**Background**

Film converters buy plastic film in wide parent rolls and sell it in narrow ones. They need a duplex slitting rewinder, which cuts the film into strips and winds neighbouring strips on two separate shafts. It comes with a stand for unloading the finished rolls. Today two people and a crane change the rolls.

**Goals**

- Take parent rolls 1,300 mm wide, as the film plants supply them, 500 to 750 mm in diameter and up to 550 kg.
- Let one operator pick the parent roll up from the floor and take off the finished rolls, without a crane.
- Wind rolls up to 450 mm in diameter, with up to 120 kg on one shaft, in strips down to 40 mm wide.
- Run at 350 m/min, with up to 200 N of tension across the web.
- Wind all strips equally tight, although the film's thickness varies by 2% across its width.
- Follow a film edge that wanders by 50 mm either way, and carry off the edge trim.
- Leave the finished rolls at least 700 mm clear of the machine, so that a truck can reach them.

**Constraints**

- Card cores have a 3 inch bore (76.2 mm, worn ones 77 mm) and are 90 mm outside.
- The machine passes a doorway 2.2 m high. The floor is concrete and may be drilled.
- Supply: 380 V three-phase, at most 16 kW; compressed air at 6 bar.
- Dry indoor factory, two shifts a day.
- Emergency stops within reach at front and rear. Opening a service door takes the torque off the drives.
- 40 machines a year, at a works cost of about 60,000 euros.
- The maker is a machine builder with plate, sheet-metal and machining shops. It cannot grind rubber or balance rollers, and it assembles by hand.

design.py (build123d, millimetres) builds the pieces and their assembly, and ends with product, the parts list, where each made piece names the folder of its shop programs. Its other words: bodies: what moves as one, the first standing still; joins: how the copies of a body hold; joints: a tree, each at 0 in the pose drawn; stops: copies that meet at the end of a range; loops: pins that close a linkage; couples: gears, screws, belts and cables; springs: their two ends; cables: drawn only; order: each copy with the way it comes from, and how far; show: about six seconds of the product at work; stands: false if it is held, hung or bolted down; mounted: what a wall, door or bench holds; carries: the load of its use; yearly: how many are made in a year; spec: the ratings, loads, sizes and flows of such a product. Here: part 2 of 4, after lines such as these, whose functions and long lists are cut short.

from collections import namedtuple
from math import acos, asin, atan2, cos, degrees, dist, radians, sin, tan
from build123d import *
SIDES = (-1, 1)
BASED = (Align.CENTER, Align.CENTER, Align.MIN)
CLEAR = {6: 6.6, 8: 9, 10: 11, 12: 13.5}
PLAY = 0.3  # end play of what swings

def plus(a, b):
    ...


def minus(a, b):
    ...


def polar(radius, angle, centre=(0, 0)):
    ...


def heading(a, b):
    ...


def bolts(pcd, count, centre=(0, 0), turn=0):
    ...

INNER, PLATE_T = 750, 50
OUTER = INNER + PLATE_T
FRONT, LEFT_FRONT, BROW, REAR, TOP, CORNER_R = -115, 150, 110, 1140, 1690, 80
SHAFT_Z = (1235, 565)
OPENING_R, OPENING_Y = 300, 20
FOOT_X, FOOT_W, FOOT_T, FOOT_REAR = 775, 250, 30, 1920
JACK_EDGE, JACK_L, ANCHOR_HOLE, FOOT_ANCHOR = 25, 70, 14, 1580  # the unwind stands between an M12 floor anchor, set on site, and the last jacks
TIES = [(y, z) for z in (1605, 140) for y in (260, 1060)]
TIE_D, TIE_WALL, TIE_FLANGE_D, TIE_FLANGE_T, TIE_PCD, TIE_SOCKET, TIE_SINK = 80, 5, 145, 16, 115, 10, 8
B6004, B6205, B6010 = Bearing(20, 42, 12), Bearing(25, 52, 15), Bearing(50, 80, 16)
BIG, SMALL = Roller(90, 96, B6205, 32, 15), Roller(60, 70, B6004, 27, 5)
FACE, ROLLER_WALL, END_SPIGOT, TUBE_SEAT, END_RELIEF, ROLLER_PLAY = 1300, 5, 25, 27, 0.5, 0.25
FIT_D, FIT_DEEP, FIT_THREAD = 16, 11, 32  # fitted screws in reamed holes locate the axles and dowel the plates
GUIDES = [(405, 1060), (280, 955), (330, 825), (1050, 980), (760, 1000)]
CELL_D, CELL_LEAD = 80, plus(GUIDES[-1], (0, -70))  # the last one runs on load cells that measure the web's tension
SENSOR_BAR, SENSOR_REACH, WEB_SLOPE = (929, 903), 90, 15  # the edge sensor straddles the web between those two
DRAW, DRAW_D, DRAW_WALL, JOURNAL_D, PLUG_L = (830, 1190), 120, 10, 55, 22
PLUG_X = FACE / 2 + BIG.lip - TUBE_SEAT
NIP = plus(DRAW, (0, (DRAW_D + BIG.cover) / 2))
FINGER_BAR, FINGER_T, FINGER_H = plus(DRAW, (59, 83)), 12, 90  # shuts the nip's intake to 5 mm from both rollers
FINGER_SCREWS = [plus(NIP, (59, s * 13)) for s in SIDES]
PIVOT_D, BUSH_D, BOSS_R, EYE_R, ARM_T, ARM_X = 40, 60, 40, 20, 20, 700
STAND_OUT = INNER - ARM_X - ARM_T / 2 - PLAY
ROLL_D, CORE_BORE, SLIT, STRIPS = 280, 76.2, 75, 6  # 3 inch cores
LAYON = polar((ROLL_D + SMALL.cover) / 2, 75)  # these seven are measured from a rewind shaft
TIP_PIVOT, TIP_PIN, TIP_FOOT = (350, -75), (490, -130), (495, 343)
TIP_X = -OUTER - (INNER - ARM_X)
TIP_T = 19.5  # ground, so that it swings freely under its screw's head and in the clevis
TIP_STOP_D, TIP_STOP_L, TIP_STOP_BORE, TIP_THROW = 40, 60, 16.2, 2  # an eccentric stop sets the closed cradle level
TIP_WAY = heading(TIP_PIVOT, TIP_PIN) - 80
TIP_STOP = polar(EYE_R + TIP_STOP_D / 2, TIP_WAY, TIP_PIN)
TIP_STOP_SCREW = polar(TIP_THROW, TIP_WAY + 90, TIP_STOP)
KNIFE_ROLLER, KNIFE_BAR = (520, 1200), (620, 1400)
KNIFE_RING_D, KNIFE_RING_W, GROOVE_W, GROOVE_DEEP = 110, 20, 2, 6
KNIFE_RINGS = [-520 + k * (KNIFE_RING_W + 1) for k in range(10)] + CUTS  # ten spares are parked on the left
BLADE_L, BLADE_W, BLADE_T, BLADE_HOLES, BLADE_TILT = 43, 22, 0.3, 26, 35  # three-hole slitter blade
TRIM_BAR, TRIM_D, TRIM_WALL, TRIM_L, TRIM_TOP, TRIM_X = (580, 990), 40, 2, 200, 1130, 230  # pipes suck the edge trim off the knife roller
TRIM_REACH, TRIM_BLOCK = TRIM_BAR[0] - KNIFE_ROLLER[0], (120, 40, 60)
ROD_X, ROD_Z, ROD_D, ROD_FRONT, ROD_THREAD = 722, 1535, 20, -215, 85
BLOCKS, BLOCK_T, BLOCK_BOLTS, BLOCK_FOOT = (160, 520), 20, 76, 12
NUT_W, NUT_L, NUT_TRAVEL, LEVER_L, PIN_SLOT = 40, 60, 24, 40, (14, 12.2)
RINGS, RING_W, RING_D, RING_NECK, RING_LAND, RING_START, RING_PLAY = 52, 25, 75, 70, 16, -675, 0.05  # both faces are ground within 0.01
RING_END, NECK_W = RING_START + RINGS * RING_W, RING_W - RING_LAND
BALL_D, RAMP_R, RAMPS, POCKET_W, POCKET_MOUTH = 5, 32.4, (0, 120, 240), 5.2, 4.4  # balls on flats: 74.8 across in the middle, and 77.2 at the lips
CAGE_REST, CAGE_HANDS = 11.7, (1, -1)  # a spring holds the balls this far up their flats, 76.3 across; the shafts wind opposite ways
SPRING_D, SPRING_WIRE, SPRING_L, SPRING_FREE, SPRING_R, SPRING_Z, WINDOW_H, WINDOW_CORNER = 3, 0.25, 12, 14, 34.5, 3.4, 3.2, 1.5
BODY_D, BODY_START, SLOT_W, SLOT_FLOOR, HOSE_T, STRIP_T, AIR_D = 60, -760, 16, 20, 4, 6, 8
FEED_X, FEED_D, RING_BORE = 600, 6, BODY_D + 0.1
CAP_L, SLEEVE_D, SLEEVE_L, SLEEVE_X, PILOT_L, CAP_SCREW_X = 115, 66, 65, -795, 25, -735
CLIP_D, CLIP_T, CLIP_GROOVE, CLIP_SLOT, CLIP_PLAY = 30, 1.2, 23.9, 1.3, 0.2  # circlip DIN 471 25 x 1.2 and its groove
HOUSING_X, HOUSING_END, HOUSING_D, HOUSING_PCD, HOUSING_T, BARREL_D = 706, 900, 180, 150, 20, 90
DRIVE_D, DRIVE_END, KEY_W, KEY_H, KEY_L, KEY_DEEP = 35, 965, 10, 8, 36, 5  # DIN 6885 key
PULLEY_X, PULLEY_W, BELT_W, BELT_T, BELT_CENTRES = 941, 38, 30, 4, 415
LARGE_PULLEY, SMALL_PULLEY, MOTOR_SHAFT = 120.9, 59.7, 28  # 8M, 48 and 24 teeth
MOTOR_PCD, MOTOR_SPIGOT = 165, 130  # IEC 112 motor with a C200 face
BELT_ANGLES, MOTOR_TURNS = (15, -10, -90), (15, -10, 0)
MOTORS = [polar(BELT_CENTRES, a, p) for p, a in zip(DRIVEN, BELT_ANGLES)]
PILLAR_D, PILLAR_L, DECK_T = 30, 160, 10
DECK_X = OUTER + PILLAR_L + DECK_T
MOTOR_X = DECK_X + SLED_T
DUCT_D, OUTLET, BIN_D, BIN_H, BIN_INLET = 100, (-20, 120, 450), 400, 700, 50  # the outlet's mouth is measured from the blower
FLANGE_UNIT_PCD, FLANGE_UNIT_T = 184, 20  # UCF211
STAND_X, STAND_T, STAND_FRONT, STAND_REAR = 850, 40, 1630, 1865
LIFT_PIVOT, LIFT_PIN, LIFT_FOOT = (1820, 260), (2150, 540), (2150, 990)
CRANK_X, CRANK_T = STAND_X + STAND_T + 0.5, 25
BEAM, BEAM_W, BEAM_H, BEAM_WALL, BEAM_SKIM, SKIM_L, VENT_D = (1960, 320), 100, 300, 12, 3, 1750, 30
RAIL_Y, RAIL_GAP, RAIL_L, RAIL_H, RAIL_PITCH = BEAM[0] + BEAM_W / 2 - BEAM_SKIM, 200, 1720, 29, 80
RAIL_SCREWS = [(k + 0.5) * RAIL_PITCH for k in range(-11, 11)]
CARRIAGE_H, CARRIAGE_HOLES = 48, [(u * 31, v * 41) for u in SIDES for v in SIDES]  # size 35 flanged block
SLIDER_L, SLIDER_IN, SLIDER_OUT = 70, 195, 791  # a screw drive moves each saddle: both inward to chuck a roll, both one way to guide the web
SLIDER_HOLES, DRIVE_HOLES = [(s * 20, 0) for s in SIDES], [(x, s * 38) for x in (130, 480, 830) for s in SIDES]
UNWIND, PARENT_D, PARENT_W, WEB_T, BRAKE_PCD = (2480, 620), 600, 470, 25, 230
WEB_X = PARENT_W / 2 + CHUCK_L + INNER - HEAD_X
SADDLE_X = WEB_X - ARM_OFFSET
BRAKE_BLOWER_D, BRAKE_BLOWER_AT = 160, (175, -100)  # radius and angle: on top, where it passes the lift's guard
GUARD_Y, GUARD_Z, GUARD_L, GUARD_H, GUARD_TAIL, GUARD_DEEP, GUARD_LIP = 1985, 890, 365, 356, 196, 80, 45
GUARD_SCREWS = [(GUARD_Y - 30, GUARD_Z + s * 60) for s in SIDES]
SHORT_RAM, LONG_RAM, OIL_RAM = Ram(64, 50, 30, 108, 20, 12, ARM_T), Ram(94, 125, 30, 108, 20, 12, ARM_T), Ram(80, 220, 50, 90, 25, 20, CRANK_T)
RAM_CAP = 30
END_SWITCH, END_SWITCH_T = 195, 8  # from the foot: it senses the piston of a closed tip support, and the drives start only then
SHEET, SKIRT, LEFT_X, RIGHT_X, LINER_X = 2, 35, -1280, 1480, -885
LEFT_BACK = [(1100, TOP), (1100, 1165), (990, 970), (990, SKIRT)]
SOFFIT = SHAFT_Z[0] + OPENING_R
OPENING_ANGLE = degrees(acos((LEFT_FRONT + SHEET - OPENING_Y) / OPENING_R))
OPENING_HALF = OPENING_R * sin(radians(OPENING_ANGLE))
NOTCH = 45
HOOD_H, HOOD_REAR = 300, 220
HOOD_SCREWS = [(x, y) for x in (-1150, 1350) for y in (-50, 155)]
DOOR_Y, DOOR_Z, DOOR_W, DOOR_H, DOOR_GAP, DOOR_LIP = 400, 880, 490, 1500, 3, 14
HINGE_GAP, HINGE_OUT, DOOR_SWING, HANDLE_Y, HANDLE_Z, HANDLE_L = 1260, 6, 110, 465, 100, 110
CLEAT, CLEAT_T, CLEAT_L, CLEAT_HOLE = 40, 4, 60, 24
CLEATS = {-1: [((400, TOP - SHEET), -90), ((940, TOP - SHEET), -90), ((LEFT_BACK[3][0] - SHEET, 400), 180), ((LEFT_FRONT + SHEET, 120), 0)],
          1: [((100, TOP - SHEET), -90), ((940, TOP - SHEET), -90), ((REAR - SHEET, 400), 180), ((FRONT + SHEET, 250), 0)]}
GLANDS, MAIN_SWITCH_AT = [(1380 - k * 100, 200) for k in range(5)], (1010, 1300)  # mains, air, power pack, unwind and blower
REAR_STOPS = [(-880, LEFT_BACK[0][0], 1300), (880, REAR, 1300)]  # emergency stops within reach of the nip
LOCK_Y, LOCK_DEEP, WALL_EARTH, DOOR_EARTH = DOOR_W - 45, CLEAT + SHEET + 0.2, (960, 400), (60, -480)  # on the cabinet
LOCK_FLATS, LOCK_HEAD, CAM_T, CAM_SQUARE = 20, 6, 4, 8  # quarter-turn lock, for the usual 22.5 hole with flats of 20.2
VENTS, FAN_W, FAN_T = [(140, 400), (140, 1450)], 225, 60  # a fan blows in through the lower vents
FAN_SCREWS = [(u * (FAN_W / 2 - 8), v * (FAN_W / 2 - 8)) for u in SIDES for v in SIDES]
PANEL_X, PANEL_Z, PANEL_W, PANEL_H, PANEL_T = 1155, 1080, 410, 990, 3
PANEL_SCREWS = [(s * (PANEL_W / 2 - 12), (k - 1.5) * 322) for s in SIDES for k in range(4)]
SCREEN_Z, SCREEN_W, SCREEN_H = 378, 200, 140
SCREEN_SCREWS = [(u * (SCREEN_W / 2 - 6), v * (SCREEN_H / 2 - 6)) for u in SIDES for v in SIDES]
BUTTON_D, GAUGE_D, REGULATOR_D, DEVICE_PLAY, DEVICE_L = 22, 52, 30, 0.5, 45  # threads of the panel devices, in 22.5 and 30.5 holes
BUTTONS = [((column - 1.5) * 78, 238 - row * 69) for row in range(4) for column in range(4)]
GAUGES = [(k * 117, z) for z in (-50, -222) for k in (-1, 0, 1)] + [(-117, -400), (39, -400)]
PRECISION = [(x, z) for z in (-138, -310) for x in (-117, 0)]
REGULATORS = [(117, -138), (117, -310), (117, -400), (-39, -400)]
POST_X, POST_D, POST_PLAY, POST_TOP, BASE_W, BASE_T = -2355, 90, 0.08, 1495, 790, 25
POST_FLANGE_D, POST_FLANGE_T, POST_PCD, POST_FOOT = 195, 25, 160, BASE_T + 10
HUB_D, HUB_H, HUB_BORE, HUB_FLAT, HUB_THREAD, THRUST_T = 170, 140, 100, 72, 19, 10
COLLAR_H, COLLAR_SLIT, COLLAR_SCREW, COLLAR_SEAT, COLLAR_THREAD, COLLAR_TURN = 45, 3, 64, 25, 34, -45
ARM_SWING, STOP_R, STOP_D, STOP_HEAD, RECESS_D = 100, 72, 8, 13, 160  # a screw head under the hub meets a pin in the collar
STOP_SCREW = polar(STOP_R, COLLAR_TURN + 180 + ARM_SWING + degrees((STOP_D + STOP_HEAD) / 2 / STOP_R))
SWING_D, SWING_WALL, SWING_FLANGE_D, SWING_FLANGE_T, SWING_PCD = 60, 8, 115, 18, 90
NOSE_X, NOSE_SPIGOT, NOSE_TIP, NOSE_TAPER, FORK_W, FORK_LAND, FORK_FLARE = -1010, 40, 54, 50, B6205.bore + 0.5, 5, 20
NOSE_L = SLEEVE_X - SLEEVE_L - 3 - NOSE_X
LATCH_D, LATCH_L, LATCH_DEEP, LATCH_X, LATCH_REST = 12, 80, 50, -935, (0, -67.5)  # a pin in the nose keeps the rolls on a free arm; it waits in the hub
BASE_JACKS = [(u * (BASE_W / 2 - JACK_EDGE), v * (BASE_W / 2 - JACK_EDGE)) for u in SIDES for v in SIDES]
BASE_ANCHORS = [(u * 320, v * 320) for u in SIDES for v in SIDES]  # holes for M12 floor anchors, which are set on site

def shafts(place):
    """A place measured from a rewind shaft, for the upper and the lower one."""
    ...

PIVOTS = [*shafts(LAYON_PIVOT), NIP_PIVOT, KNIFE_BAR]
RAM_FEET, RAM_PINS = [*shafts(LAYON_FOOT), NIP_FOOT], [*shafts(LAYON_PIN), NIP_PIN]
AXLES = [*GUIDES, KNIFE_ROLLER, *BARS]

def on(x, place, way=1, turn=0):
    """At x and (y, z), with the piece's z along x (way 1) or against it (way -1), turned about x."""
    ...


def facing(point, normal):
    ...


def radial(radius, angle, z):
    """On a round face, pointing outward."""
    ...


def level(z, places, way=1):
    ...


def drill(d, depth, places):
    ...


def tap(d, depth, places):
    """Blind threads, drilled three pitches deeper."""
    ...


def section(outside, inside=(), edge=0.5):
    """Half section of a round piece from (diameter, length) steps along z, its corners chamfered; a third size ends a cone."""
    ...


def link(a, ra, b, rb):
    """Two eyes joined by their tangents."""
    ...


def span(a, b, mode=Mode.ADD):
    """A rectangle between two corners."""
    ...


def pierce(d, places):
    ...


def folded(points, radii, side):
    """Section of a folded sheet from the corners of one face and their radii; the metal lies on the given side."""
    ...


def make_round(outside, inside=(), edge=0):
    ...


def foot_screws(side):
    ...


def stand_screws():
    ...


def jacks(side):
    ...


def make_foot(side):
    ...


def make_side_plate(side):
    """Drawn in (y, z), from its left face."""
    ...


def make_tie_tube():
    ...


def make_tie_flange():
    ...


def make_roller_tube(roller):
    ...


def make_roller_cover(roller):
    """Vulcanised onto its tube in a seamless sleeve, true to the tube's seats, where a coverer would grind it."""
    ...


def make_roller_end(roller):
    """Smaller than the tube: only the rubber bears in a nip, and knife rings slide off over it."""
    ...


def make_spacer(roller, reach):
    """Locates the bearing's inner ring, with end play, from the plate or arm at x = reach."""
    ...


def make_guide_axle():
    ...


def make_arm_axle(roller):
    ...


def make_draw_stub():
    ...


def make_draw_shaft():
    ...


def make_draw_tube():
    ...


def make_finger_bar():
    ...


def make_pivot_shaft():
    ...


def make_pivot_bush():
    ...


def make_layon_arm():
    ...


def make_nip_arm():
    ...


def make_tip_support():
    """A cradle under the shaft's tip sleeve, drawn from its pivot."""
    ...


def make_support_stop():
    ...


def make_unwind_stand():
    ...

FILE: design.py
def make_lift_guard():
    """Drawn with x to the rear, y away from the stand and z upright."""
    with BuildPart() as guard:
        extrude(folded([(-GUARD_LIP, 0), (0, 0), (0, GUARD_DEEP - SHEET), (GUARD_L, GUARD_DEEP - SHEET)], [2 * SHEET, SHEET], Side.LEFT), GUARD_H / 2, both=True)
        with BuildSketch(Plane.XZ):
            for s in SIDES:
                Polygon((20, s * GUARD_H / 2), (GUARD_L, s * GUARD_TAIL / 2), (GUARD_L, s * GUARD_H / 2), align=None)
        extrude(amount=GUARD_DEEP, both=True, mode=Mode.SUBTRACT)
        drill(CLEAR[8], SHEET, [facing((y - GUARD_Y, SHEET, z - GUARD_Z), (0, 1, 0)) for y, z in GUARD_SCREWS])
    return guard.part


# ---- Covers

def door_opening():
    with Locations((DOOR_Y + DOOR_W / 2, DOOR_Z)):
        RectangleRounded(DOOR_W + 2 * DOOR_GAP, DOOR_H + 2 * DOOR_GAP, DOOR_GAP, mode=Mode.SUBTRACT)


def make_left_wall():
    with BuildPart() as wall:
        with BuildSketch() as outline:
            Polygon((LEFT_FRONT, SKIRT), *LEFT_BACK[::-1], (FRONT, TOP), (FRONT, SOFFIT), (OPENING_Y, SOFFIT), (LEFT_FRONT, SHAFT_Z[0]), align=None)
            fillet(outline.vertices().sort_by_distance((*LEFT_BACK[0], 0))[0], CORNER_R)
            pierce(2 * OPENING_R, shafts((OPENING_Y, 0)))
            door_opening()
        extrude(amount=SHEET)
    return wall.part


def make_left_roof():
    with BuildPart() as roof:
        extrude(folded([(FRONT + SHEET, TOP), *LEFT_BACK], [CORNER_R, 2 * SHEET, SHEET], Side.RIGHT), -OUTER - LEFT_X - SHEET, dir=(0, 0, 1))
        drill(CLEAR[8], SHEET, [facing((y, TOP, x - LEFT_X - SHEET), (0, 1, 0)) for x, y in HOOD_SCREWS if x < 0])
        drill(BUTTON_D + DEVICE_PLAY, SHEET, [facing((y, z, x - LEFT_X - SHEET), (1, 0, 0)) for x, y, z in REAR_STOPS[:1]])
    return roof.part


def make_liner(upper):
    """Lines an opening; the upper one runs on flat under the brow."""
    with BuildPart() as liner:
        with BuildSketch():
            with BuildLine():
                arc = CenterArc((OPENING_Y, 0), OPENING_R, -OPENING_ANGLE, OPENING_ANGLE + (90 if upper else OPENING_ANGLE))
                if upper:
                    Line(arc @ 1, (FRONT + SHEET, OPENING_R))
                offset(amount=SHEET, side=Side.RIGHT)
            make_face()
        extrude(amount=LINER_X - LEFT_X - SHEET, dir=(0, 0, 1))
    return liner.part


def make_brow():
    """Drawn in (x, y), from its lower edge."""
    with BuildPart() as brow:
        extrude(folded([(LEFT_X + SHEET, FRONT), (SHEET - OUTER, FRONT), (SHEET - OUTER, BROW - 1)], [2 * SHEET], Side.LEFT), TOP - SOFFIT, dir=(0, 0, 1))
    return brow.part


def make_apron(low, high, holes=()):
    """Front strip below an opening, in (x, z), notched for the tip support."""
    with BuildPart() as apron:
        with BuildSketch():
            span((LEFT_X + SHEET, low), (-OUTER - SHEET, high))
            span((LINER_X, high - NOTCH), (0, high), Mode.SUBTRACT)
            if holes:
                pierce(14, holes)
        extrude(amount=SHEET)
    return apron.part


def make_middle_apron():
    return make_apron(SHAFT_Z[1] + OPENING_HALF, SHAFT_Z[0] - OPENING_HALF)


def make_lower_apron():
    return make_apron(SKIRT, SHAFT_Z[1] - OPENING_HALF, [(-1058 + s * 43 + t * 16, 115) for s in SIDES for t in SIDES])


def make_right_wall():
    with BuildPart() as wall:
        with BuildSketch() as outline:
            span((FRONT, SKIRT), (REAR, TOP))
            fillet(outline.vertices().sort_by_distance((REAR, TOP, 0))[0], CORNER_R)
            door_opening()
            pierce(BUTTON_D + DEVICE_PLAY, [MAIN_SWITCH_AT])
            pierce(8.7, [WALL_EARTH])
            pierce(CLEAR[6], [plus(VENTS[0], p) for p in FAN_SCREWS])
            with Locations(*VENTS), GridLocations(1, 24, 1, 8):
                SlotOverall(260, 8, mode=Mode.SUBTRACT)  # vents
        extrude(amount=SHEET)
    return wall.part


def make_right_roof():
    with BuildPart() as roof:
        extrude(folded([(FRONT + SHEET, TOP), (REAR, TOP), (REAR, SKIRT)], [CORNER_R], Side.RIGHT), RIGHT_X - OUTER - SHEET, dir=(0, 0, 1))
        drill(CLEAR[8], SHEET, [facing((y, TOP, x - OUTER), (0, 1, 0)) for x, y in HOOD_SCREWS if x > 0])
        drill(REGULATOR_D + DEVICE_PLAY, SHEET, [facing((REAR, z, x - OUTER), (1, 0, 0)) for x, z in GLANDS])
        drill(BUTTON_D + DEVICE_PLAY, SHEET, [facing((y, z, x - OUTER), (1, 0, 0)) for x, y, z in REAR_STOPS[1:]])
    return roof.part


def make_cabinet_front():
    with BuildPart() as front:
        with BuildSketch():
            span((OUTER, SKIRT), (RIGHT_X - SHEET, TOP))
            with Locations((PANEL_X, PANEL_Z)):
                RectangleRounded(PANEL_W - 60, PANEL_H - 50, 5, mode=Mode.SUBTRACT)
            pierce(8.7, [plus(p, (PANEL_X, PANEL_Z)) for p in PANEL_SCREWS])
            pierce(12, [(1330, 235)])
        extrude(amount=SHEET)
    return front.part


def make_cabinet_floor():
    with BuildPart() as floor:
        with BuildSketch():
            span((OUTER, FRONT + SHEET), (RIGHT_X - SHEET, REAR - SHEET))
        extrude(amount=SHEET)
    return floor.part


def make_hood_face():
    with BuildPart() as face:
        with BuildSketch() as outline:
            span((LEFT_X, TOP), (RIGHT_X, TOP + HOOD_H))
            fillet(outline.vertices().group_by(Axis.Y)[-1], CORNER_R)
        extrude(amount=SHEET)
    return face.part


def make_hood_band():
    with BuildPart() as band:
        extrude(folded([(LEFT_X, TOP), (LEFT_X, TOP + HOOD_H), (RIGHT_X, TOP + HOOD_H), (RIGHT_X, TOP)], [CORNER_R] * 2, Side.RIGHT), HOOD_REAR - FRONT - 2 * SHEET, dir=(0, 0, 1))
    return band.part


def make_hood_floor():
    with BuildPart() as floor:
        with BuildSketch():
            span((LEFT_X + SHEET, FRONT + SHEET), (RIGHT_X - SHEET, HOOD_REAR - SHEET))
            pierce(8.7, HOOD_SCREWS)
        extrude(amount=SHEET)
    return floor.part

def make_door(lock=False):
    """Drawn from its hinged edge, with x inward and z upright."""
    with BuildPart() as door:
        extrude(folded([(DOOR_LIP, 0), (0, 0), (0, DOOR_W), (DOOR_LIP, DOOR_W)], [2 * SHEET] * 2, Side.RIGHT), DOOR_H / 2, both=True)
        drill(CLEAR[6], SHEET, [facing((0, HANDLE_Y, HANDLE_Z + s * HANDLE_L / 2), (-1, 0, 0)) for s in SIDES])
        if lock:
            with BuildSketch(Plane.YZ.shift_origin((0, LOCK_Y, 0))):
                Circle((BUTTON_D + DEVICE_PLAY) / 2)
                Rectangle(LOCK_FLATS + 0.2, 2 * BUTTON_D, mode=Mode.INTERSECT)
            extrude(amount=SHEET, mode=Mode.SUBTRACT)
            drill(8.7, SHEET, [facing((0, *DOOR_EARTH), (-1, 0, 0))])
    return door.part


def make_cleat():
    """Steel angle, with the drilled leg along x."""
    with BuildPart() as cleat:
        with BuildSketch():
            span((0, 0), (CLEAT, CLEAT_T))
            span((0, 0), (CLEAT_T, CLEAT))
        extrude(amount=CLEAT_L / 2, both=True)
        drill(CLEAR[8], CLEAT_T, [facing((CLEAT_HOLE, CLEAT_T, 0), (0, 1, 0))])
    return cleat.part

def make_panel():
    with BuildPart() as panel:
        with BuildSketch():
            RectangleRounded(PANEL_W, PANEL_H, 8)
            with Locations((0, SCREEN_Z)):
                Rectangle(SCREEN_W - 24, SCREEN_H - 24, mode=Mode.SUBTRACT)
            pierce(CLEAR[6], PANEL_SCREWS)
            pierce(4.5, [plus(p, (0, SCREEN_Z)) for p in SCREEN_SCREWS])
            for d, places in ((BUTTON_D, BUTTONS), (GAUGE_D, GAUGES), (REGULATOR_D, PRECISION + REGULATORS)):
                pierce(d + DEVICE_PLAY, places)
        extrude(amount=PANEL_T)
    return panel.part


# ---- Unloading stand

def make_base():
    with BuildPart() as base:
        with BuildSketch():
            RectangleRounded(BASE_W, BASE_W, 5)
        extrude(amount=BASE_T)
        drill(16, BASE_T, level(BASE_T, BASE_JACKS))
        drill(12, BASE_T, level(BASE_T, bolts(POST_PCD, 6)))
        drill(ANCHOR_HOLE, BASE_T, level(BASE_T, BASE_ANCHORS))
    return base.part


def make_post():
    with BuildPart() as post:
        Cylinder((POST_D - POST_PLAY) / 2, POST_TOP - POST_FOOT, align=BASED)
        tap(16, 32, level(POST_TOP - POST_FOOT, [(0, 0)]))
    return post.part


def make_flange(d, thickness, bore, pcd, count, screw):
    with BuildPart() as flange:
        revolve(section([(d, thickness)], [(bore + 0.2, thickness)], 1), Axis.Z)
        drill(CLEAR[screw], thickness, level(thickness, bolts(pcd, count)))
    return flange.part


def make_post_flange():
    return make_flange(POST_FLANGE_D, POST_FLANGE_T, POST_D, POST_PCD, 6, 12)


def make_swing_flange():
    return make_flange(SWING_FLANGE_D, SWING_FLANGE_T, SWING_D, SWING_PCD, 4, 10)


def make_hub():
    with BuildPart() as hub:
        revolve(section([(HUB_D, HUB_H)], [(RECESS_D, THRUST_T - 1), (HUB_BORE, HUB_H - THRUST_T + 1)], 1), Axis.Z)
        with Locations((HUB_FLAT, 0, HUB_H / 2)):
            Box(HUB_D, HUB_D, SWING_FLANGE_D + 1, align=(Align.MIN, Align.CENTER, Align.CENTER), mode=Mode.SUBTRACT)
        tap(10, HUB_THREAD, [facing((HUB_FLAT, y, z), (1, 0, 0)) for y, z in bolts(SWING_PCD, 4, (0, HUB_H / 2))])
        tap(8, 18, level(THRUST_T - 1, [STOP_SCREW], -1))
        drill(LATCH_D + PLAY, LATCH_DEEP, level(HUB_H, [LATCH_REST]))
    return hub.part


def make_hub_bush():
    """Its flange carries the arm's weight on the collar."""
    return make_round([(HUB_BORE + 20, THRUST_T), (HUB_BORE + 0.04, HUB_H - THRUST_T)], [(POST_D, HUB_H)], 0.5)


def make_collar():
    with BuildPart() as collar:
        revolve(section([(HUB_D, COLLAR_H)], [(POST_D, COLLAR_H)], 1), Axis.Z)
        with Locations(facing((COLLAR_SCREW, -COLLAR_SEAT - 35, COLLAR_H / 2), (0, -1, 0))):
            CounterBoreHole(CLEAR[12] / 2, 10, 35, COLLAR_SEAT + 35)
        tap(12, COLLAR_THREAD, [facing((COLLAR_SCREW, 0, COLLAR_H / 2), (0, -1, 0))])
        drill(STOP_D, COLLAR_H, level(COLLAR_H, [(-STOP_R, 0)]))
        Box(HUB_D, COLLAR_SLIT, COLLAR_H, align=(Align.MIN, Align.CENTER, Align.MIN), mode=Mode.SUBTRACT)
    return collar.part


def make_swing_tube():
    length = NOSE_X - (POST_X + HUB_FLAT + 5)
    return make_round([(SWING_D, length)], [(SWING_D - 2 * SWING_WALL, length)])


def make_nose():
    """Its flared fork swings over the pilot at the shaft's tip, which lines the arm up and stops it."""
    mouth = FORK_W / 2 + (SWING_D - FORK_LAND) * tan(radians(FORK_FLARE))
    with BuildPart() as nose:
        # The neck is a cone, so that no core catches on it
        revolve(section([(SWING_D - 2 * SWING_WALL - 0.3, NOSE_SPIGOT), (SWING_D, NOSE_L - NOSE_TAPER), (SWING_D, NOSE_TAPER, NOSE_TIP)], edge=1.5), Axis.Z)
        with BuildSketch(Plane.XY.offset(NOSE_SPIGOT + NOSE_L)):
            SlotCenterPoint((SWING_D / 2, 0), ((FORK_W - B6205.bore) / 2, 0), FORK_W)
            Polygon((FORK_LAND, -FORK_W / 2), (SWING_D, -mouth), (SWING_D, mouth), (FORK_LAND, FORK_W / 2), align=None)
        extrude(amount=-PILOT_L, mode=Mode.SUBTRACT)
        drill(LATCH_D + PLAY, LATCH_DEEP, [radial(SWING_D / 2, 90, LATCH_X - NOSE_X + NOSE_SPIGOT)])
    return nose.part


# ---- Bought parts and the film, by their outside sizes

def make_screw(d, length, head=None, height=None, shoulder=(0, 0)):
    """Socket screw; a shoulder (diameter, length) lies between head and thread."""
    head, height = head or {6: 10, 8: 13, 10: 16, 12: 18, 16: 24}[d], height or d
    with BuildPart() as screw:
        with Locations(Rot(180, 0, 0)):
            Cylinder(d / 2, length + shoulder[1], align=BASED)
            if shoulder[1]:
                Cylinder(shoulder[0] / 2, shoulder[1], align=BASED)
        Cylinder(head / 2, height, align=BASED)
        with BuildSketch(Plane.XY.offset(height)):
            RegularPolygon(0.4 * d, 6, major_radius=False)
        extrude(amount=-height / 2, mode=Mode.SUBTRACT)
    return screw.part


SHOULDER = {12: (10, 16, 18, 9), 16: (12, 18, 24, 11), 20: (16, 22, 30, 14), 25: (20, 27, 36, 16)}  # ISO 7379: thread, its length, head, its height


def make_shoulder_screw(d, length):
    return make_screw(*SHOULDER[d], (d - 0.03, length))


def make_set_screw(d, length):
    with BuildPart() as screw:
        with Locations(Rot(180, 0, 0)):
            Cylinder(d / 2, length, align=BASED)
    return screw.part


def make_countersunk(length):
    with BuildPart() as screw:
        with BuildSketch(Plane.XZ):
            Polygon((0, 0), (0, -length), (6, -length), (6, -7.4), (13.4, 0), align=None)
        revolve(axis=Axis.Z)
    return screw.part


def make_hexagon(height, shank=0):
    """M16 nut, or bolt with a shank."""
    with BuildPart() as piece:
        with BuildSketch():
            RegularPolygon(12, 6, major_radius=False)
        extrude(amount=height)
        if shank:
            Cylinder(8, shank, align=(Align.CENTER, Align.CENTER, Align.MAX))
        else:
            Hole(8)
    return piece.part


def make_clinch_nut():
    with BuildPart() as nut:
        Cylinder(5.5, 4, align=BASED)
        Cylinder(4.35, 1.8)
        Hole(3)
    return nut.part


def make_race(bearing, outer):
    parting = bearing.bore + 0.32 * (bearing.outside - bearing.bore)
    outside, bore = (bearing.outside, parting + 0.6) if outer else (parting, bearing.bore)
    return make_round([(outside, bearing.width)], [(bore, bearing.width)])


def make_circlip():
    with BuildPart() as clip:
        with BuildSketch():
            Circle(CLIP_D / 2)
            pierce(CLIP_GROOVE, [(0, 0)])
            span((0, -1), (CLIP_D, 1), Mode.SUBTRACT)
        extrude(amount=CLIP_T)
    return clip.part


def make_flange_unit():
    with BuildPart() as unit:
        revolve(section([(125, 43)], [(69.6, 43)], 0), Axis.Z)
        with BuildSketch():
            RectangleRounded(162, 162, 16)
            pierce(69.6, [(0, 0)])
            pierce(19, bolts(FLANGE_UNIT_PCD, 4))
        extrude(amount=FLANGE_UNIT_T)
    return unit.part


def make_set_collar(bore, outside, width, screw, at=None):
    with BuildPart() as collar:
        revolve(section([(outside, width)], [(bore, width)]), Axis.Z)
        drill(screw, outside / 2, [radial(outside / 2, 90, at or width / 2)])
    return collar.part


def make_key(seat, height):
    with BuildPart() as key:
        extrude(seat, height)
    return key.part


def make_pulley(d, bore, key):
    """Toothed pulley with its teeth left smooth."""
    with BuildPart() as pulley:
        with Locations((0, 0, -PULLEY_W / 2)):
            add(make_round([(d + 12, 3), (d, PULLEY_W - 6), (d + 12, 3)], [(bore, PULLEY_W)]))
        Box(key, bore / 2 + 3.3, PULLEY_W, align=(Align.CENTER, Align.MIN, Align.CENTER), mode=Mode.SUBTRACT)
        drill(8, d / 2, [radial(d / 2, 90, 0)])
    return pulley.part


def make_belt():
    with BuildPart() as belt:
        with BuildSketch():
            link((0, 0), LARGE_PULLEY / 2 + BELT_T, (BELT_CENTRES, 0), SMALL_PULLEY / 2 + BELT_T)
        extrude(amount=BELT_W / 2, both=True)
        with BuildSketch():
            link((0, 0), LARGE_PULLEY / 2, (BELT_CENTRES, 0), SMALL_PULLEY / 2)
        extrude(amount=BELT_W / 2, both=True, mode=Mode.SUBTRACT)
    return belt.part


def make_motor():
    with BuildPart() as motor:
        with Locations((0, 0, -3.5)):
            add(make_round([(MOTOR_SPIGOT, 3.5), (200, 25), (220, 220), (228, 85)], [(MOTOR_SHAFT + 0.2, 63.5), (0, 270)]))
        with Locations((0, -135, 110)):
            Box(110, 60, 110)
        drill(10, 20, level(0, bolts(MOTOR_PCD, 4), -1))
    return motor.part


def make_motor_shaft():
    with BuildPart() as shaft:
        Cylinder(MOTOR_SHAFT / 2, 119.6)
        with Locations((0, MOTOR_SHAFT / 2 - 0.5, PULLEY_X - MOTOR_X)):
            Box(8, 7, KEY_L)
    return shaft.part


def make_unit(unit):
    with BuildPart() as case:
        Box(unit.wide, unit.high, unit.deep, align=BASED)
        fillet(case.edges().filter_by(Axis.Z), 6)
        Box(unit.wide - 20, unit.high + 40, 3, align=BASED)
        drill(CLEAR[6], 3, level(3, [(0, s * (unit.high / 2 + 10)) for s in SIDES]))
    return case.part


def shut(ram):
    """From foot to pin, drawn in."""
    return ram.neck + 3 * RAM_CAP + ram.stroke + ram.reach


def make_barrel(ram, switch=False):
    """Lies along x from its foot."""
    length = 3 * RAM_CAP + ram.stroke
    with BuildPart() as barrel:
        with BuildSketch():
            link((0, 0), ram.eye, (ram.neck, 0), ram.eye + 4)
            span((ram.neck, -ram.size), (ram.neck + ram.size, ram.size), Mode.SUBTRACT)
            pierce(ram.eye, [(0, 0)])
        extrude(amount=ram.arm / 2, both=True)
        with BuildSketch(Plane.YZ.offset(ram.neck), Plane.YZ.offset(ram.neck + length - RAM_CAP)):
            RectangleRounded(ram.size, ram.size, 8)
        extrude(amount=RAM_CAP)
        with BuildSketch(Plane.YZ.offset(ram.neck)):
            Circle(ram.size / 2 - 2)
        extrude(amount=length)
        with Locations(Plane.YZ.offset(ram.neck + RAM_CAP).location):
            Cylinder(ram.size / 2 - 7, RAM_CAP + ram.stroke, align=BASED, mode=Mode.SUBTRACT)
            Cylinder(ram.eye / 2 + 0.05, length, align=BASED, mode=Mode.SUBTRACT)
        if switch:
            with Locations((END_SWITCH, 0, ram.size / 2)):
                Box(25, END_SWITCH_T, END_SWITCH_T)
    return barrel.part


def clevis(ram):
    """Length of the clevis pin's shoulder, and thickness of an ear."""
    shoulder = 30 if ram.pin == 12 else 40
    return shoulder, shoulder - ram.arm - 2 * PLAY


def make_piston(ram):
    """Piston, rod and clevis, along -x from the pin."""
    shoulder, ear = clevis(ram)
    half, back = ram.arm / 2 + PLAY + ear, ram.reach + ram.stroke + 2 * RAM_CAP
    with BuildPart() as piston:
        with Locations(Plane.YZ.offset(-back).location):
            Cylinder(ram.size / 2 - 7.05, RAM_CAP, align=BASED)
            Cylinder(ram.eye / 2, back - 50, align=BASED)
        with BuildSketch():
            link((0, 0), ram.pin + 1, (-50, 0), ram.pin + 1)
        extrude(amount=half, both=True)
        Box(96, ram.size, ram.arm + 2 * PLAY, mode=Mode.SUBTRACT)
        with Locations((0, 0, half)):
            CounterBoreHole(SHOULDER[ram.pin][0] / 2, ram.pin / 2, shoulder, 2 * half)
    return piston.part


def make_hose():
    """Flat hose with closed ends, drawn in its slot, with a nipple in the feed hole."""
    with BuildPart() as hose:
        for wall, mode in ((0, Mode.ADD), (1, Mode.SUBTRACT)):
            with Locations((SLOT_FLOOR + HOSE_T / 2, 0, (RING_START + RING_END) / 2)):
                Box(HOSE_T - 2 * wall, SLOT_W - 2 * wall, RING_END - RING_START - 2 * wall, mode=mode)
            with Locations(radial(SLOT_FLOOR - 10, 0, FEED_X)):
                Cylinder(FEED_D / 2 - wall, 11.5, align=BASED, mode=mode)
    return hose.part


def make_ball():
    with BuildPart() as ball:
        Sphere(BALL_D / 2)
    return ball.part


def make_o_ring():
    with BuildPart() as ring:
        Torus(9.5, 1)
    return ring.part


def make_blade():
    with BuildPart() as blade:
        with BuildSketch(Plane.YZ):
            Polygon((-BLADE_W / 2, 0), (2 - BLADE_W / 2, -BLADE_T / 2), (BLADE_W / 2, -BLADE_T / 2), (BLADE_W / 2, BLADE_T / 2), (2 - BLADE_W / 2, BLADE_T / 2), align=None)
        extrude(amount=BLADE_L / 2, both=True)
        drill(4.3, 1, level(0, [(k * BLADE_HOLES / 2, 0) for k in (-1, 0, 1)]))
    return blade.part


def make_clamp_lever():
    with BuildPart() as lever:
        with Locations((0, 0, -LEVER_L)):
            add(make_round([(10, LEVER_L), (18, 24)]))
        with Locations(Pos(0, 0, 16) * Rot(0, -20, 0) * Pos(34, 0, 0)):
            Box(62, 11, 8)
    return lever.part


def make_handwheel():
    with BuildPart() as wheel:
        with BuildSketch(Plane.XZ) as half:
            Polygon((ROD_D / 2, 0), (22, 0), (22, 22), (72, 28), (72, 50), (56, 50), (52, 36), (22, 32), (20, 42), (0, 42), (0, 35), (ROD_D / 2, 35), align=None)
            fillet(half.vertices().filter_by(lambda v: v.X > 55), 6)
        revolve(axis=Axis.Z)
        with Locations(Rot(0, 0, 130) * Pos(0, 24, 42)):
            Box(110, 18, 18)  # the handle, folded in
        drill(6, 20, [radial(22, 90, 11)])
    return wheel.part


def make_rail():
    with BuildPart() as rail:
        with BuildSketch(Plane.YZ):
            span((-17, 0), (17, RAIL_H))
            for s in SIDES:
                span((s * 13, 12), (s * 17, 20), Mode.SUBTRACT)
        extrude(amount=RAIL_L / 2, both=True)
        with Locations(*level(RAIL_H, [(x, 0) for x in RAIL_SCREWS])):
            CounterBoreHole(CLEAR[8] / 2, 7, 12, RAIL_H)
    return rail.part


def make_carriage():
    with BuildPart() as carriage:
        with BuildSketch(Plane.YZ):
            span((-50, 8), (50, CARRIAGE_H))
            span((-17, 20), (17, RAIL_H), Mode.SUBTRACT)
            span((-13, 0), (13, 20), Mode.SUBTRACT)
            span((-17, 0), (17, 12), Mode.SUBTRACT)
        extrude(amount=56, both=True)
        drill(10, 20, level(CARRIAGE_H, CARRIAGE_HOLES))
    return carriage.part


def make_arm_drive():
    """Ball screw axis with its motor toward the middle of the beam; the slider runs between its end blocks."""
    start, end = SLIDER_IN - SLIDER_L / 2, SLIDER_OUT + SLIDER_L / 2
    with BuildPart() as drive:
        with BuildSketch(Plane.XZ):
            span((5, 0), (100, 60))
            span((100, 0), (end + 20, 40))
            span((start, 30), (end, 40), Mode.SUBTRACT)
        extrude(amount=30, both=True)
        with BuildSketch():
            span((100, -46), (end + 20, 46))
            pierce(CLEAR[6], DRIVE_HOLES)
        extrude(amount=4)
        with Locations(((start + end) / 2, 0, 8)):
            Box(end - start, 30, 30, align=BASED, mode=Mode.SUBTRACT)
    return drive.part


def make_slider():
    with BuildPart() as slider:
        with BuildSketch(Plane.YZ):
            span((-30, 30.1), (30, CARRIAGE_H))
            span((-14.9, 8.1), (14.9, CARRIAGE_H))
        extrude(amount=SLIDER_L / 2, both=True)
        drill(10, 20, level(CARRIAGE_H, SLIDER_HOLES))
    return slider.part


def make_load_cell():
    """Takes an axle in its socket, and a fitted screw from the plate."""
    length = INNER - ARM_FACE
    with BuildPart() as cell:
        revolve(section([(CELL_D, length)], [(0, length - ARM_T), (BIG.bearing.bore + 0.05, ARM_T)], 0), Axis.Z)
        drill(FIT_D, FIT_DEEP, level(0, [(0, 0)], -1))
        drill(12, FIT_THREAD, level(0, [(0, 0)], -1))
    return cell.part


def make_edge_sensor():
    """A fork on a clamp, drawn about its bar, with the prongs toward -z."""
    with BuildPart() as sensor:
        with BuildSketch():
            Circle(25)
            span((-15, 0), (15, SENSOR_REACH + 35))
            pierce(BIG.bearing.bore + 0.1, [(0, 0)])
        extrude(amount=30)
        with Locations(*[(0, SENSOR_REACH + s * 27.5, -25) for s in SIDES]):
            Box(30, 15, 50)
        drill(10, 20, [radial(25, -90, 15)])
    return sensor.part


def make_power_pack():
    with BuildPart() as pack:
        Box(200, 260, 200, align=BASED)
        with Locations((0, 50, 200)):
            Cylinder(70, 220, align=BASED)
        with Locations((0, -80, 200)):
            Box(120, 60, 70, align=BASED)
    return pack.part


def make_blower():
    """Sucks along x and blows upward."""
    with BuildPart() as blower:
        with Locations(on(-140, (0, 200))):
            add(make_round([(100, 60), (360, 120), (180, 180)], [(94, 60), (0, 300)]))
        with Locations((70, 0, 0)):
            Box(300, 200, 120, align=BASED)
        with Locations(OUTLET):
            Cylinder(DUCT_D / 2, 250, align=(Align.CENTER, Align.CENTER, Align.MAX))
    return blower.part


def make_trim_bin():
    """The duct goes on its lid, and the air leaves through slots too narrow for a finger."""
    with BuildPart() as drum:
        revolve(section([(BIN_D, BIN_H), (DUCT_D, BIN_INLET)], [(0, SHEET), (BIN_D - 2 * SHEET, BIN_H - 2 * SHEET), (DUCT_D - 2 * SHEET, SHEET + BIN_INLET)], 0), Axis.Z)
        with Locations((0, 0, BIN_H / 2)), PolarLocations(BIN_D / 2, 12):
            Box(10, 6, BIN_H - 100, mode=Mode.SUBTRACT)
    return drum.part

def make_brake():
    """Its own blower drives the slip heat out through the slots in its end."""
    radius, angle = BRAKE_BLOWER_AT
    with BuildPart() as brake:
        revolve(section([(260, 10), (190, 90)], [(60.4, 60), (0, 40)], 0), Axis.Z)
        with BuildSketch(Plane.XY.offset(15)):
            link(polar(radius, angle), BRAKE_BLOWER_D / 2, polar(radius / 2, angle), 30)
        extrude(amount=80)
        drill(100, 10, level(95, [polar(radius, angle)]))
        with Locations((0, 0, 100)), PolarLocations(60, 18):
            Box(45, 6, 20, mode=Mode.SUBTRACT)
        drill(CLEAR[12], 10, level(10, bolts(BRAKE_PCD, 3)))
    return brake.part


def make_brake_rotor():
    with BuildPart() as rotor:
        revolve(section([(60, 76.8)], [(DRIVE_D, 76.8)], 0), Axis.Z)
        Box(KEY_W, DRIVE_D / 2 + 3.3, 76.8, align=(Align.CENTER, Align.MIN, Align.MIN), mode=Mode.SUBTRACT)
    return rotor.part


def make_hinge_half(pin):
    """Weld-on hinge: the pin half has its leaf toward -y; the socket half, toward +y, has a stop lug."""
    with BuildPart() as half:
        with BuildSketch():
            Circle(5.5)
            span((HINGE_OUT - 3, 0), (HINGE_OUT, -14 if pin else 14))
            if not pin:
                Rectangle(3, 12, -DOOR_SWING, align=(Align.MIN, Align.MAX))
        extrude(amount=30 if pin else 14.9, both=True)
        if pin:
            Cylinder(7, 30, mode=Mode.SUBTRACT)
        Cylinder(3 if pin else 3.05, 30, mode=Mode.ADD if pin else Mode.SUBTRACT)
    return half.part


def make_handle():
    with BuildPart() as handle:
        with BuildSketch(Plane.XZ) as bow:
            span((-HANDLE_L / 2 - 8, 0), (HANDLE_L / 2 + 8, 42))
            span((8 - HANDLE_L / 2, 0), (HANDLE_L / 2 - 8, 30), Mode.SUBTRACT)
            fillet(bow.vertices().filter_by(lambda v: v.Y > 1), 10)
        extrude(amount=8, both=True)
        drill(6, 12, level(0, [(s * HANDLE_L / 2, 0) for s in SIDES], -1))
    return handle.part


def make_catch():
    """Magnetic catch on a cleat, with its pole toward -x."""
    with BuildPart() as catch:
        Box(24, 40, 16, align=BASED)
        drill(8, 16, level(16, [(0, 0)]))
    return catch.part

def make_lock():
    """Its head bears on the outside of the door; its body has flats, and takes a nut inside."""
    with BuildPart() as lock:
        with BuildSketch():
            Circle(BUTTON_D / 2)
            Rectangle(2 * BUTTON_D, LOCK_FLATS, mode=Mode.INTERSECT)
        extrude(amount=-CLEAT - SHEET)
        Cylinder(14, LOCK_HEAD, align=BASED)
        with Locations((0, 0, LOCK_HEAD)):
            CounterBoreHole(6.05, 8, LOCK_HEAD, LOCK_HEAD + LOCK_DEEP)
    return lock.part


def make_lock_spindle():
    """One square for the key, and one for the cam."""
    with BuildPart() as insert:
        with Locations((0, 0, -LOCK_DEEP)):
            Cylinder(6, LOCK_DEEP, align=BASED)
            Box(CAM_SQUARE, CAM_SQUARE, CAM_T - 0.2, align=(Align.CENTER, Align.CENTER, Align.MAX))
        Cylinder(7.9, 1, align=BASED)
        Box(7, 7, LOCK_HEAD, align=BASED)
        drill(6, 14, level(-LOCK_DEEP - CAM_T, [(0, 0)], -1))
    return insert.part


def make_lock_cam():
    """Its tongue lies behind the cleat of the catch."""
    with BuildPart() as cam:
        with BuildSketch(Plane.XY.offset(-LOCK_DEEP)):
            link((0, 0), 10, (0, 54), 8)
            Rectangle(CAM_SQUARE, CAM_SQUARE, mode=Mode.SUBTRACT)
        extrude(amount=-CAM_T)
    return cam.part


def make_fan():
    with BuildPart() as fan:
        with BuildSketch():
            RectangleRounded(FAN_W, FAN_W, 5)
            pierce(FAN_W - 15, [(0, 0)])
            Circle(45)
            for angle in (0, 90):
                Rectangle(FAN_W, 8, angle)
        extrude(amount=FAN_T)
        drill(6, 14, level(0, FAN_SCREWS, -1))
    return fan.part


def make_control(hole, steps, grip=None):
    """A panel device: its body goes through the hole, its (diameter, height) steps stand in front, and a grip lies across them."""
    with BuildPart() as control:
        with Locations((0, 0, -DEVICE_L)):
            add(make_round([(hole, DEVICE_L), *steps]))
        if grip:
            with Locations(Pos(0, 0, sum(step[1] for step in steps)) * Rot(0, 0, 45)):
                Box(*grip, align=BASED)
    return control.part


def make_ring_nut(d):
    return make_round([(d + 8, 6)], [(d, 6)])


def make_gauge():
    with BuildPart() as gauge:
        add(make_control(GAUGE_D, [(62, 7)]))
        drill(52, 3, level(7, [(0, 0)]))
        with Locations((0, 0, 4)):
            Cylinder(4, 2, align=BASED)
            Box(2, 21, 1.5, rotation=(0, 0, 40), align=(Align.CENTER, Align.MIN, Align.MIN))
            with PolarLocations(22, 11, -45, 297):
                Box(5, 1, 1, mode=Mode.SUBTRACT)
    return gauge.part


def make_screen():
    with BuildPart() as screen:
        Box(SCREEN_W, SCREEN_H, 7, align=BASED)
        fillet(screen.edges().filter_by(Axis.Z), 6)
        Box(SCREEN_W - 25, SCREEN_H - 25, 40, align=(Align.CENTER, Align.CENTER, Align.MAX))
        drill(4, 6, level(0, SCREEN_SCREWS, -1))
        with Locations((0, 4, 7)):
            Box(154, 92, 4, mode=Mode.SUBTRACT)
    return screen.part


def make_eye_bolt():
    with BuildPart() as eye:
        with Locations((0, 0, -27)):
            add(make_round([(16, 27), (35, 10)]))
        with Locations((0, 0, 31)):
            Torus(24.5, 7, rotation=(90, 0, 0))
    return eye.part


def make_film_roll(d, width):
    return make_round([(d, width)], [(CORE_BORE, width)], 1)


# ---- Where the copies stand

AXES = shafts((0, 0))
BIG_ROLLERS = [*GUIDES, KNIFE_ROLLER, NIP]
ROLLER_END_X = FACE / 2 + BIG.lip
ARM_FACE = ARM_X - ARM_T / 2
ARMS = [(s * ARM_X - ARM_T / 2, k) for k in range(3) for s in SIDES]  # left face, and which shaft
ARM_AXLES = [*shafts(LAYON), NIP]
ROD_AXIS = Pos(ROD_X, 0, ROD_Z) * Rot(0, 180, 0) * Rot(-90, 0, 0)  # z along the rod, x away from the plate
SPINDLES = [on(0, p) for p in AXES] + [on(s * (WEB_X - INNER), UNWIND, s) for s in SIDES]  # z as the rewind spindles' x
SLIP_RINGS = [on(RING_START + RING_PLAY / 2 + k * RING_W, p) for p in AXES for k in range(RINGS)]
CAGE_SPRINGS = [ring * facing((-SPRING_R, -SPRING_L / 2, RING_LAND + SPRING_Z), (0, 1, 0)) for ring in SLIP_RINGS]
BRAKE_X = -WEB_X - WEB_T - PILLAR_L
RAILS = [Pos(0, RAIL_Y, BEAM[1] + s * RAIL_GAP / 2) * Rot(-90, 0, 0) for s in SIDES]
ARM_DRIVES = [Pos(0, RAIL_Y, BEAM[1]) * Rot(-90, 0, 0) * Rot(0, 0, 90 - 90 * s) for s in SIDES]
SADDLES = [drive * Pos(SADDLE_X, 0, CARRIAGE_H) for drive in ARM_DRIVES]
SLEDS = [on(DECK_X, p, 1, a) for p, a in zip(MOTORS, BELT_ANGLES)]
SENSOR = on(PARENT_W / 2 + 30, SENSOR_BAR, 1, WEB_SLOPE)
TRIM_BLOCKS = [on(s * TRIM_X, minus(TRIM_BAR, (TRIM_REACH / 2, 0))) for s in SIDES]
GUARDS = [on(s * (STAND_X + STAND_T), (GUARD_Y, GUARD_Z), s) * Rot(90, 0, 0) for s in SIDES]
DOORS = [Pos(LEFT_X, DOOR_Y, DOOR_Z), Pos(RIGHT_X, DOOR_Y + DOOR_W, DOOR_Z) * Rot(0, 0, 180)]
HINGES = [door * Pos(-HINGE_OUT, -DOOR_GAP / 2, s * HINGE_GAP / 2) for door in DOORS for s in SIDES]
LOCK = DOORS[1] * Pos(0, LOCK_Y, 0) * Rot(0, -90, 0)
EARTH_STUDS = [on(RIGHT_X, WALL_EARTH), DOORS[1] * facing((0, *DOOR_EARTH), (-1, 0, 0))]
CLEAT_PLACES = [on(s * OUTER, p, s, a) * Rot(90, 0, 0) for s in SIDES for p, a in CLEATS[s]]
CLEAT_PLACES += [door * Pos(SHEET, DOOR_W + DOOR_GAP + 1, 0) for door in DOORS]
PANEL = Pos(PANEL_X, FRONT - PANEL_T, PANEL_Z) * Rot(90, 0, 0)
HUBS = [Pos(POST_X, 0, z - HUB_H / 2) for z in SHAFT_Z]
COLLARS = [hub * Pos(0, 0, -1 - COLLAR_H) * Rot(0, 0, COLLAR_TURN) for hub in HUBS]
JACKS = [(*p, FOOT_T) for s in SIDES for p in jacks(s)] + [(POST_X + x, y, BASE_T) for x, y in BASE_JACKS]

Drive = namedtuple("Drive", "ram x way foot pin pivot body")  # way: the side from which its screws go in
LEVELS = ("upper", "lower")
SHORT_RAMS = [Drive(SHORT_RAM, s * ARM_X, -s, foot, pin, pivot, body) for foot, pin, pivot, body in
              zip(RAM_FEET, RAM_PINS, PIVOTS, ("upper lay-on", "lower lay-on", "nip")) for s in SIDES]
LONG_RAMS = [Drive(LONG_RAM, TIP_X, -1, foot, pin, pivot, f"{name} support") for foot, pin, pivot, name in zip(shafts(TIP_FOOT), shafts(TIP_PIN), shafts(TIP_PIVOT), LEVELS)]
OIL_RAMS = [Drive(OIL_RAM, s * (CRANK_X + CRANK_T / 2), s, LIFT_FOOT, LIFT_PIN, LIFT_PIVOT, "lift") for s in SIDES]


def ram_at(drive, place):
    return on(drive.x, place, drive.way, heading(drive.foot, drive.pin))


def pin_at(drive):
    return ram_at(drive, drive.pin) * Pos(0, 0, drive.ram.arm / 2 + PLAY + clevis(drive.ram)[1])


def copies(piece, places):
    return [place * piece for place in places]


def controls(piece, places):
    return [PANEL * Pos(*p) * piece for p in places]


def buttons(piece, *numbers):
    return controls(piece, [BUTTONS[k] for k in numbers])


def front(y):
    """For a piece drawn in (x, z), with its back at y."""
    return Pos(0, y, 0) * Rot(90, 0, 0)


if __name__ == "__main__":
    button = make_control(BUTTON_D, [(30, 6), (24, 5)])
    emergency_stop = make_control(BUTTON_D, [(30, 6), (20, 10), (42, 12)])
    handed = [(ring, CAGE_HANDS[k // RINGS]) for k, ring in enumerate(SLIP_RINGS)]
    knife_rings = [on(x - KNIFE_RING_W / 2, KNIFE_ROLLER, 1, -90) for x in KNIFE_RINGS]
    tie_ends = [on(s * INNER, p, -s) for p in TIES for s in SIDES]
    big_ends = [on(s * ROLLER_END_X, p, -s) for p in BIG_ROLLERS for s in SIDES]
    small_ends = [on(s * (FACE / 2 + SMALL.lip), p, -s) for p in shafts(LAYON) for s in SIDES]
    tip_bearings = [on(SLEEVE_X - z, p, -1) for p in AXES for z in (0, SLEEVE_L - B6205.width)]
    spindle_bearings = [s * Pos(0, 0, z) for s in SPINDLES for z in (HOUSING_X, HOUSING_END - B6010.width)]
    rod_collars = [ROD_AXIS * Pos(0, 0, BLOCKS[1] + s * (BLOCK_T / 2 + 7.1) - 7) for s in SIDES]
    bar_collars = [on(s * (ARM_X + ARM_T / 2), KNIFE_BAR, -s, 90 + 90 * s) for s in SIDES]
    bearing_rings = [on(s * (OUTER + 1), DRAW, s, 90 - 90 * s) for s in SIDES]
    handwheel = ROD_AXIS * Pos(0, 0, ROD_FRONT + 35) * Rot(0, 180, 0)
    assembly = Compound(children=[
        Location() * make_foot(-1),  # Left foot-1
        Location() * make_foot(1),  # Right foot-1
        on(-OUTER, (0, 0)) * make_side_plate(-1),  # Left plate-1
        on(INNER, (0, 0)) * make_side_plate(1),  # Right plate-1
        *copies(make_unwind_stand(), [on(x, (0, 0)) for x in (-STAND_X - STAND_T, STAND_X)]),  # Unwind stand
        *copies(make_countersunk(50), [p for s in SIDES for p in level(0.5, foot_screws(s) + [(s * (STAND_X + STAND_T / 2), y) for y in stand_screws()], -1)]),  # Foot screw
        *copies(make_hexagon(10, JACK_L), [Pos(x, y, JACK_L) for x, y, _ in JACKS[:-4]]),  # Levelling screw
        *copies(make_hexagon(10, JACK_L), [Pos(x, y, JACK_L) for x, y, _ in JACKS[-4:]]),  # Jack screw
        *copies(make_hexagon(14.8), map(Pos, JACKS)),  # Lock nut
        *copies(make_tie_tube(), [on(0, p) for p in TIES]),  # Tie tube
        *copies(make_tie_flange(), tie_ends),  # Tie flange
        *copies(make_screw(10, 25), [end * p for end in tie_ends for p in level(TIE_FLANGE_T - TIE_SINK, bolts(TIE_PCD, 6))]),  # Tie screw

        *copies(make_roller_tube(BIG), [on(-FACE / 2, p) for p in GUIDES]),  # Guide tube
        *copies(make_roller_cover(BIG), [on(-FACE / 2, p) for p in GUIDES]),  # Guide cover
        *copies(make_roller_tube(BIG), [on(-FACE / 2, p) for p in (KNIFE_ROLLER, NIP)]),  # Steel tube
        on(-FACE / 2, NIP) * make_roller_cover(BIG),  # Nip cover-1
        *copies(make_roller_end(BIG), big_ends),  # Roller end
        *copies(make_race(B6205, True), big_ends + tip_bearings),  # Roller bearing outer
        *copies(make_race(B6205, False), big_ends + tip_bearings),  # Roller bearing inner
        *copies(make_guide_axle(), [on(0, p) for p in AXLES if p != GUIDES[-1]]),  # Guide axle
        *copies(make_spacer(BIG, INNER), [on(s * INNER, p, -s) for p in (*GUIDES[:-1], KNIFE_ROLLER) for s in SIDES]),  # Guide spacer
        *copies(make_shoulder_screw(FIT_D, 60), [on(s * OUTER, p, s) for p in AXLES for s in SIDES]),  # Axle screw
        *copies(make_arm_axle(BIG), [on(0, p) for p in (NIP, GUIDES[-1])]),  # Nip axle
        *copies(make_spacer(BIG, ARM_FACE), [on(s * ARM_FACE, p, -s) for p in (NIP, GUIDES[-1]) for s in SIDES]),  # Nip spacer
        *copies(make_load_cell(), [on(s * INNER, GUIDES[-1], -s) for s in SIDES]),  # Load cell
        SENSOR * make_edge_sensor(),  # Edge sensor-1
        on(0, FINGER_BAR) * make_finger_bar(),  # Finger bar-1
        *copies(make_screw(6, 35), [on(s * (ARM_FACE + ARM_T), p, s) for s in SIDES for p in FINGER_SCREWS]),  # Finger bar screw
        *copies(make_roller_tube(SMALL), [on(-FACE / 2, p) for p in shafts(LAYON)]),  # Lay-on tube
        *copies(make_roller_cover(SMALL), [on(-FACE / 2, p) for p in shafts(LAYON)]),  # Lay-on cover
        *copies(make_roller_end(SMALL), small_ends),  # Lay-on end
        *copies(make_race(B6004, True), small_ends),  # Lay-on bearing outer
        *copies(make_race(B6004, False), small_ends),  # Lay-on bearing inner
        *copies(make_arm_axle(SMALL), [on(0, p) for p in shafts(LAYON)]),  # Lay-on axle
        *copies(make_spacer(SMALL, ARM_FACE), [on(s * ARM_FACE, p, -s) for p in shafts(LAYON) for s in SIDES]),  # Lay-on spacer
        on(PLUG_X, DRAW) * make_draw_shaft(),  # Draw shaft-1
        on(-ROLLER_END_X, DRAW) * make_draw_tube(),  # Draw tube-1
        on(-PLUG_X, DRAW, -1) * make_draw_stub(),  # Draw stub-1
        *copies(make_flange_unit(), [on(s * OUTER, DRAW, s) for s in SIDES]),  # Flange bearing
        *copies(make_set_collar(JOURNAL_D, 69, 56, 8, 49), bearing_rings),  # Flange bearing ring
        *copies(make_set_screw(8, 8), [ring * radial(JOURNAL_D / 2 + 8, 90, 49) for ring in bearing_rings]),  # Bearing set screw
        *copies(make_screw(16, 45), [on(s * (OUTER + FLANGE_UNIT_T), p, s) for s in SIDES for p in bolts(FLANGE_UNIT_PCD, 4, DRAW)]),  # Bearing screw

        *copies(make_pivot_shaft(), [on(0, p) for p in PIVOTS[:-1]]),  # Pivot shaft
        *copies(make_pivot_bush(), [on(s * (INNER - STAND_OUT), p, s) for s in SIDES for p in PIVOTS]),  # Pivot bush
        *copies(make_layon_arm(), [on(x, PIVOTS[k]) for x, k in ARMS[:4]]),  # Lay-on arm
        *copies(make_nip_arm(), [on(x, PIVOTS[k]) for x, k in ARMS[4:]]),  # Nip arm

        *copies(make_set_screw(10, 16), [on(x, PIVOTS[k]) * radial(PIVOT_D / 2 + 16, 60, ARM_T / 2) for x, k in ARMS]),  # Arm set screw
        *copies(make_screw(6, 25), [on(x, ARM_AXLES[k]) * (radial(B6004.bore / 2 + 25, 90, ARM_T / 2) if k < 2 else radial(B6205.bore / 2 + 25, 180, ARM_T / 2)) for x, k in ARMS]),  # Axle clamp screw
        *copies(make_tip_support(), [on(TIP_X - TIP_T / 2, p) for p in shafts(TIP_PIVOT)]),  # Tip support
        *copies(make_support_stop(), [on(-OUTER - TIP_STOP_L, p, 1, TIP_WAY + 90) for p in shafts(TIP_STOP)]),  # Support stop
        *copies(make_screw(16, 80), [on(-OUTER - TIP_STOP_L, p, -1) for p in shafts(TIP_STOP_SCREW)]),  # Support stop screw
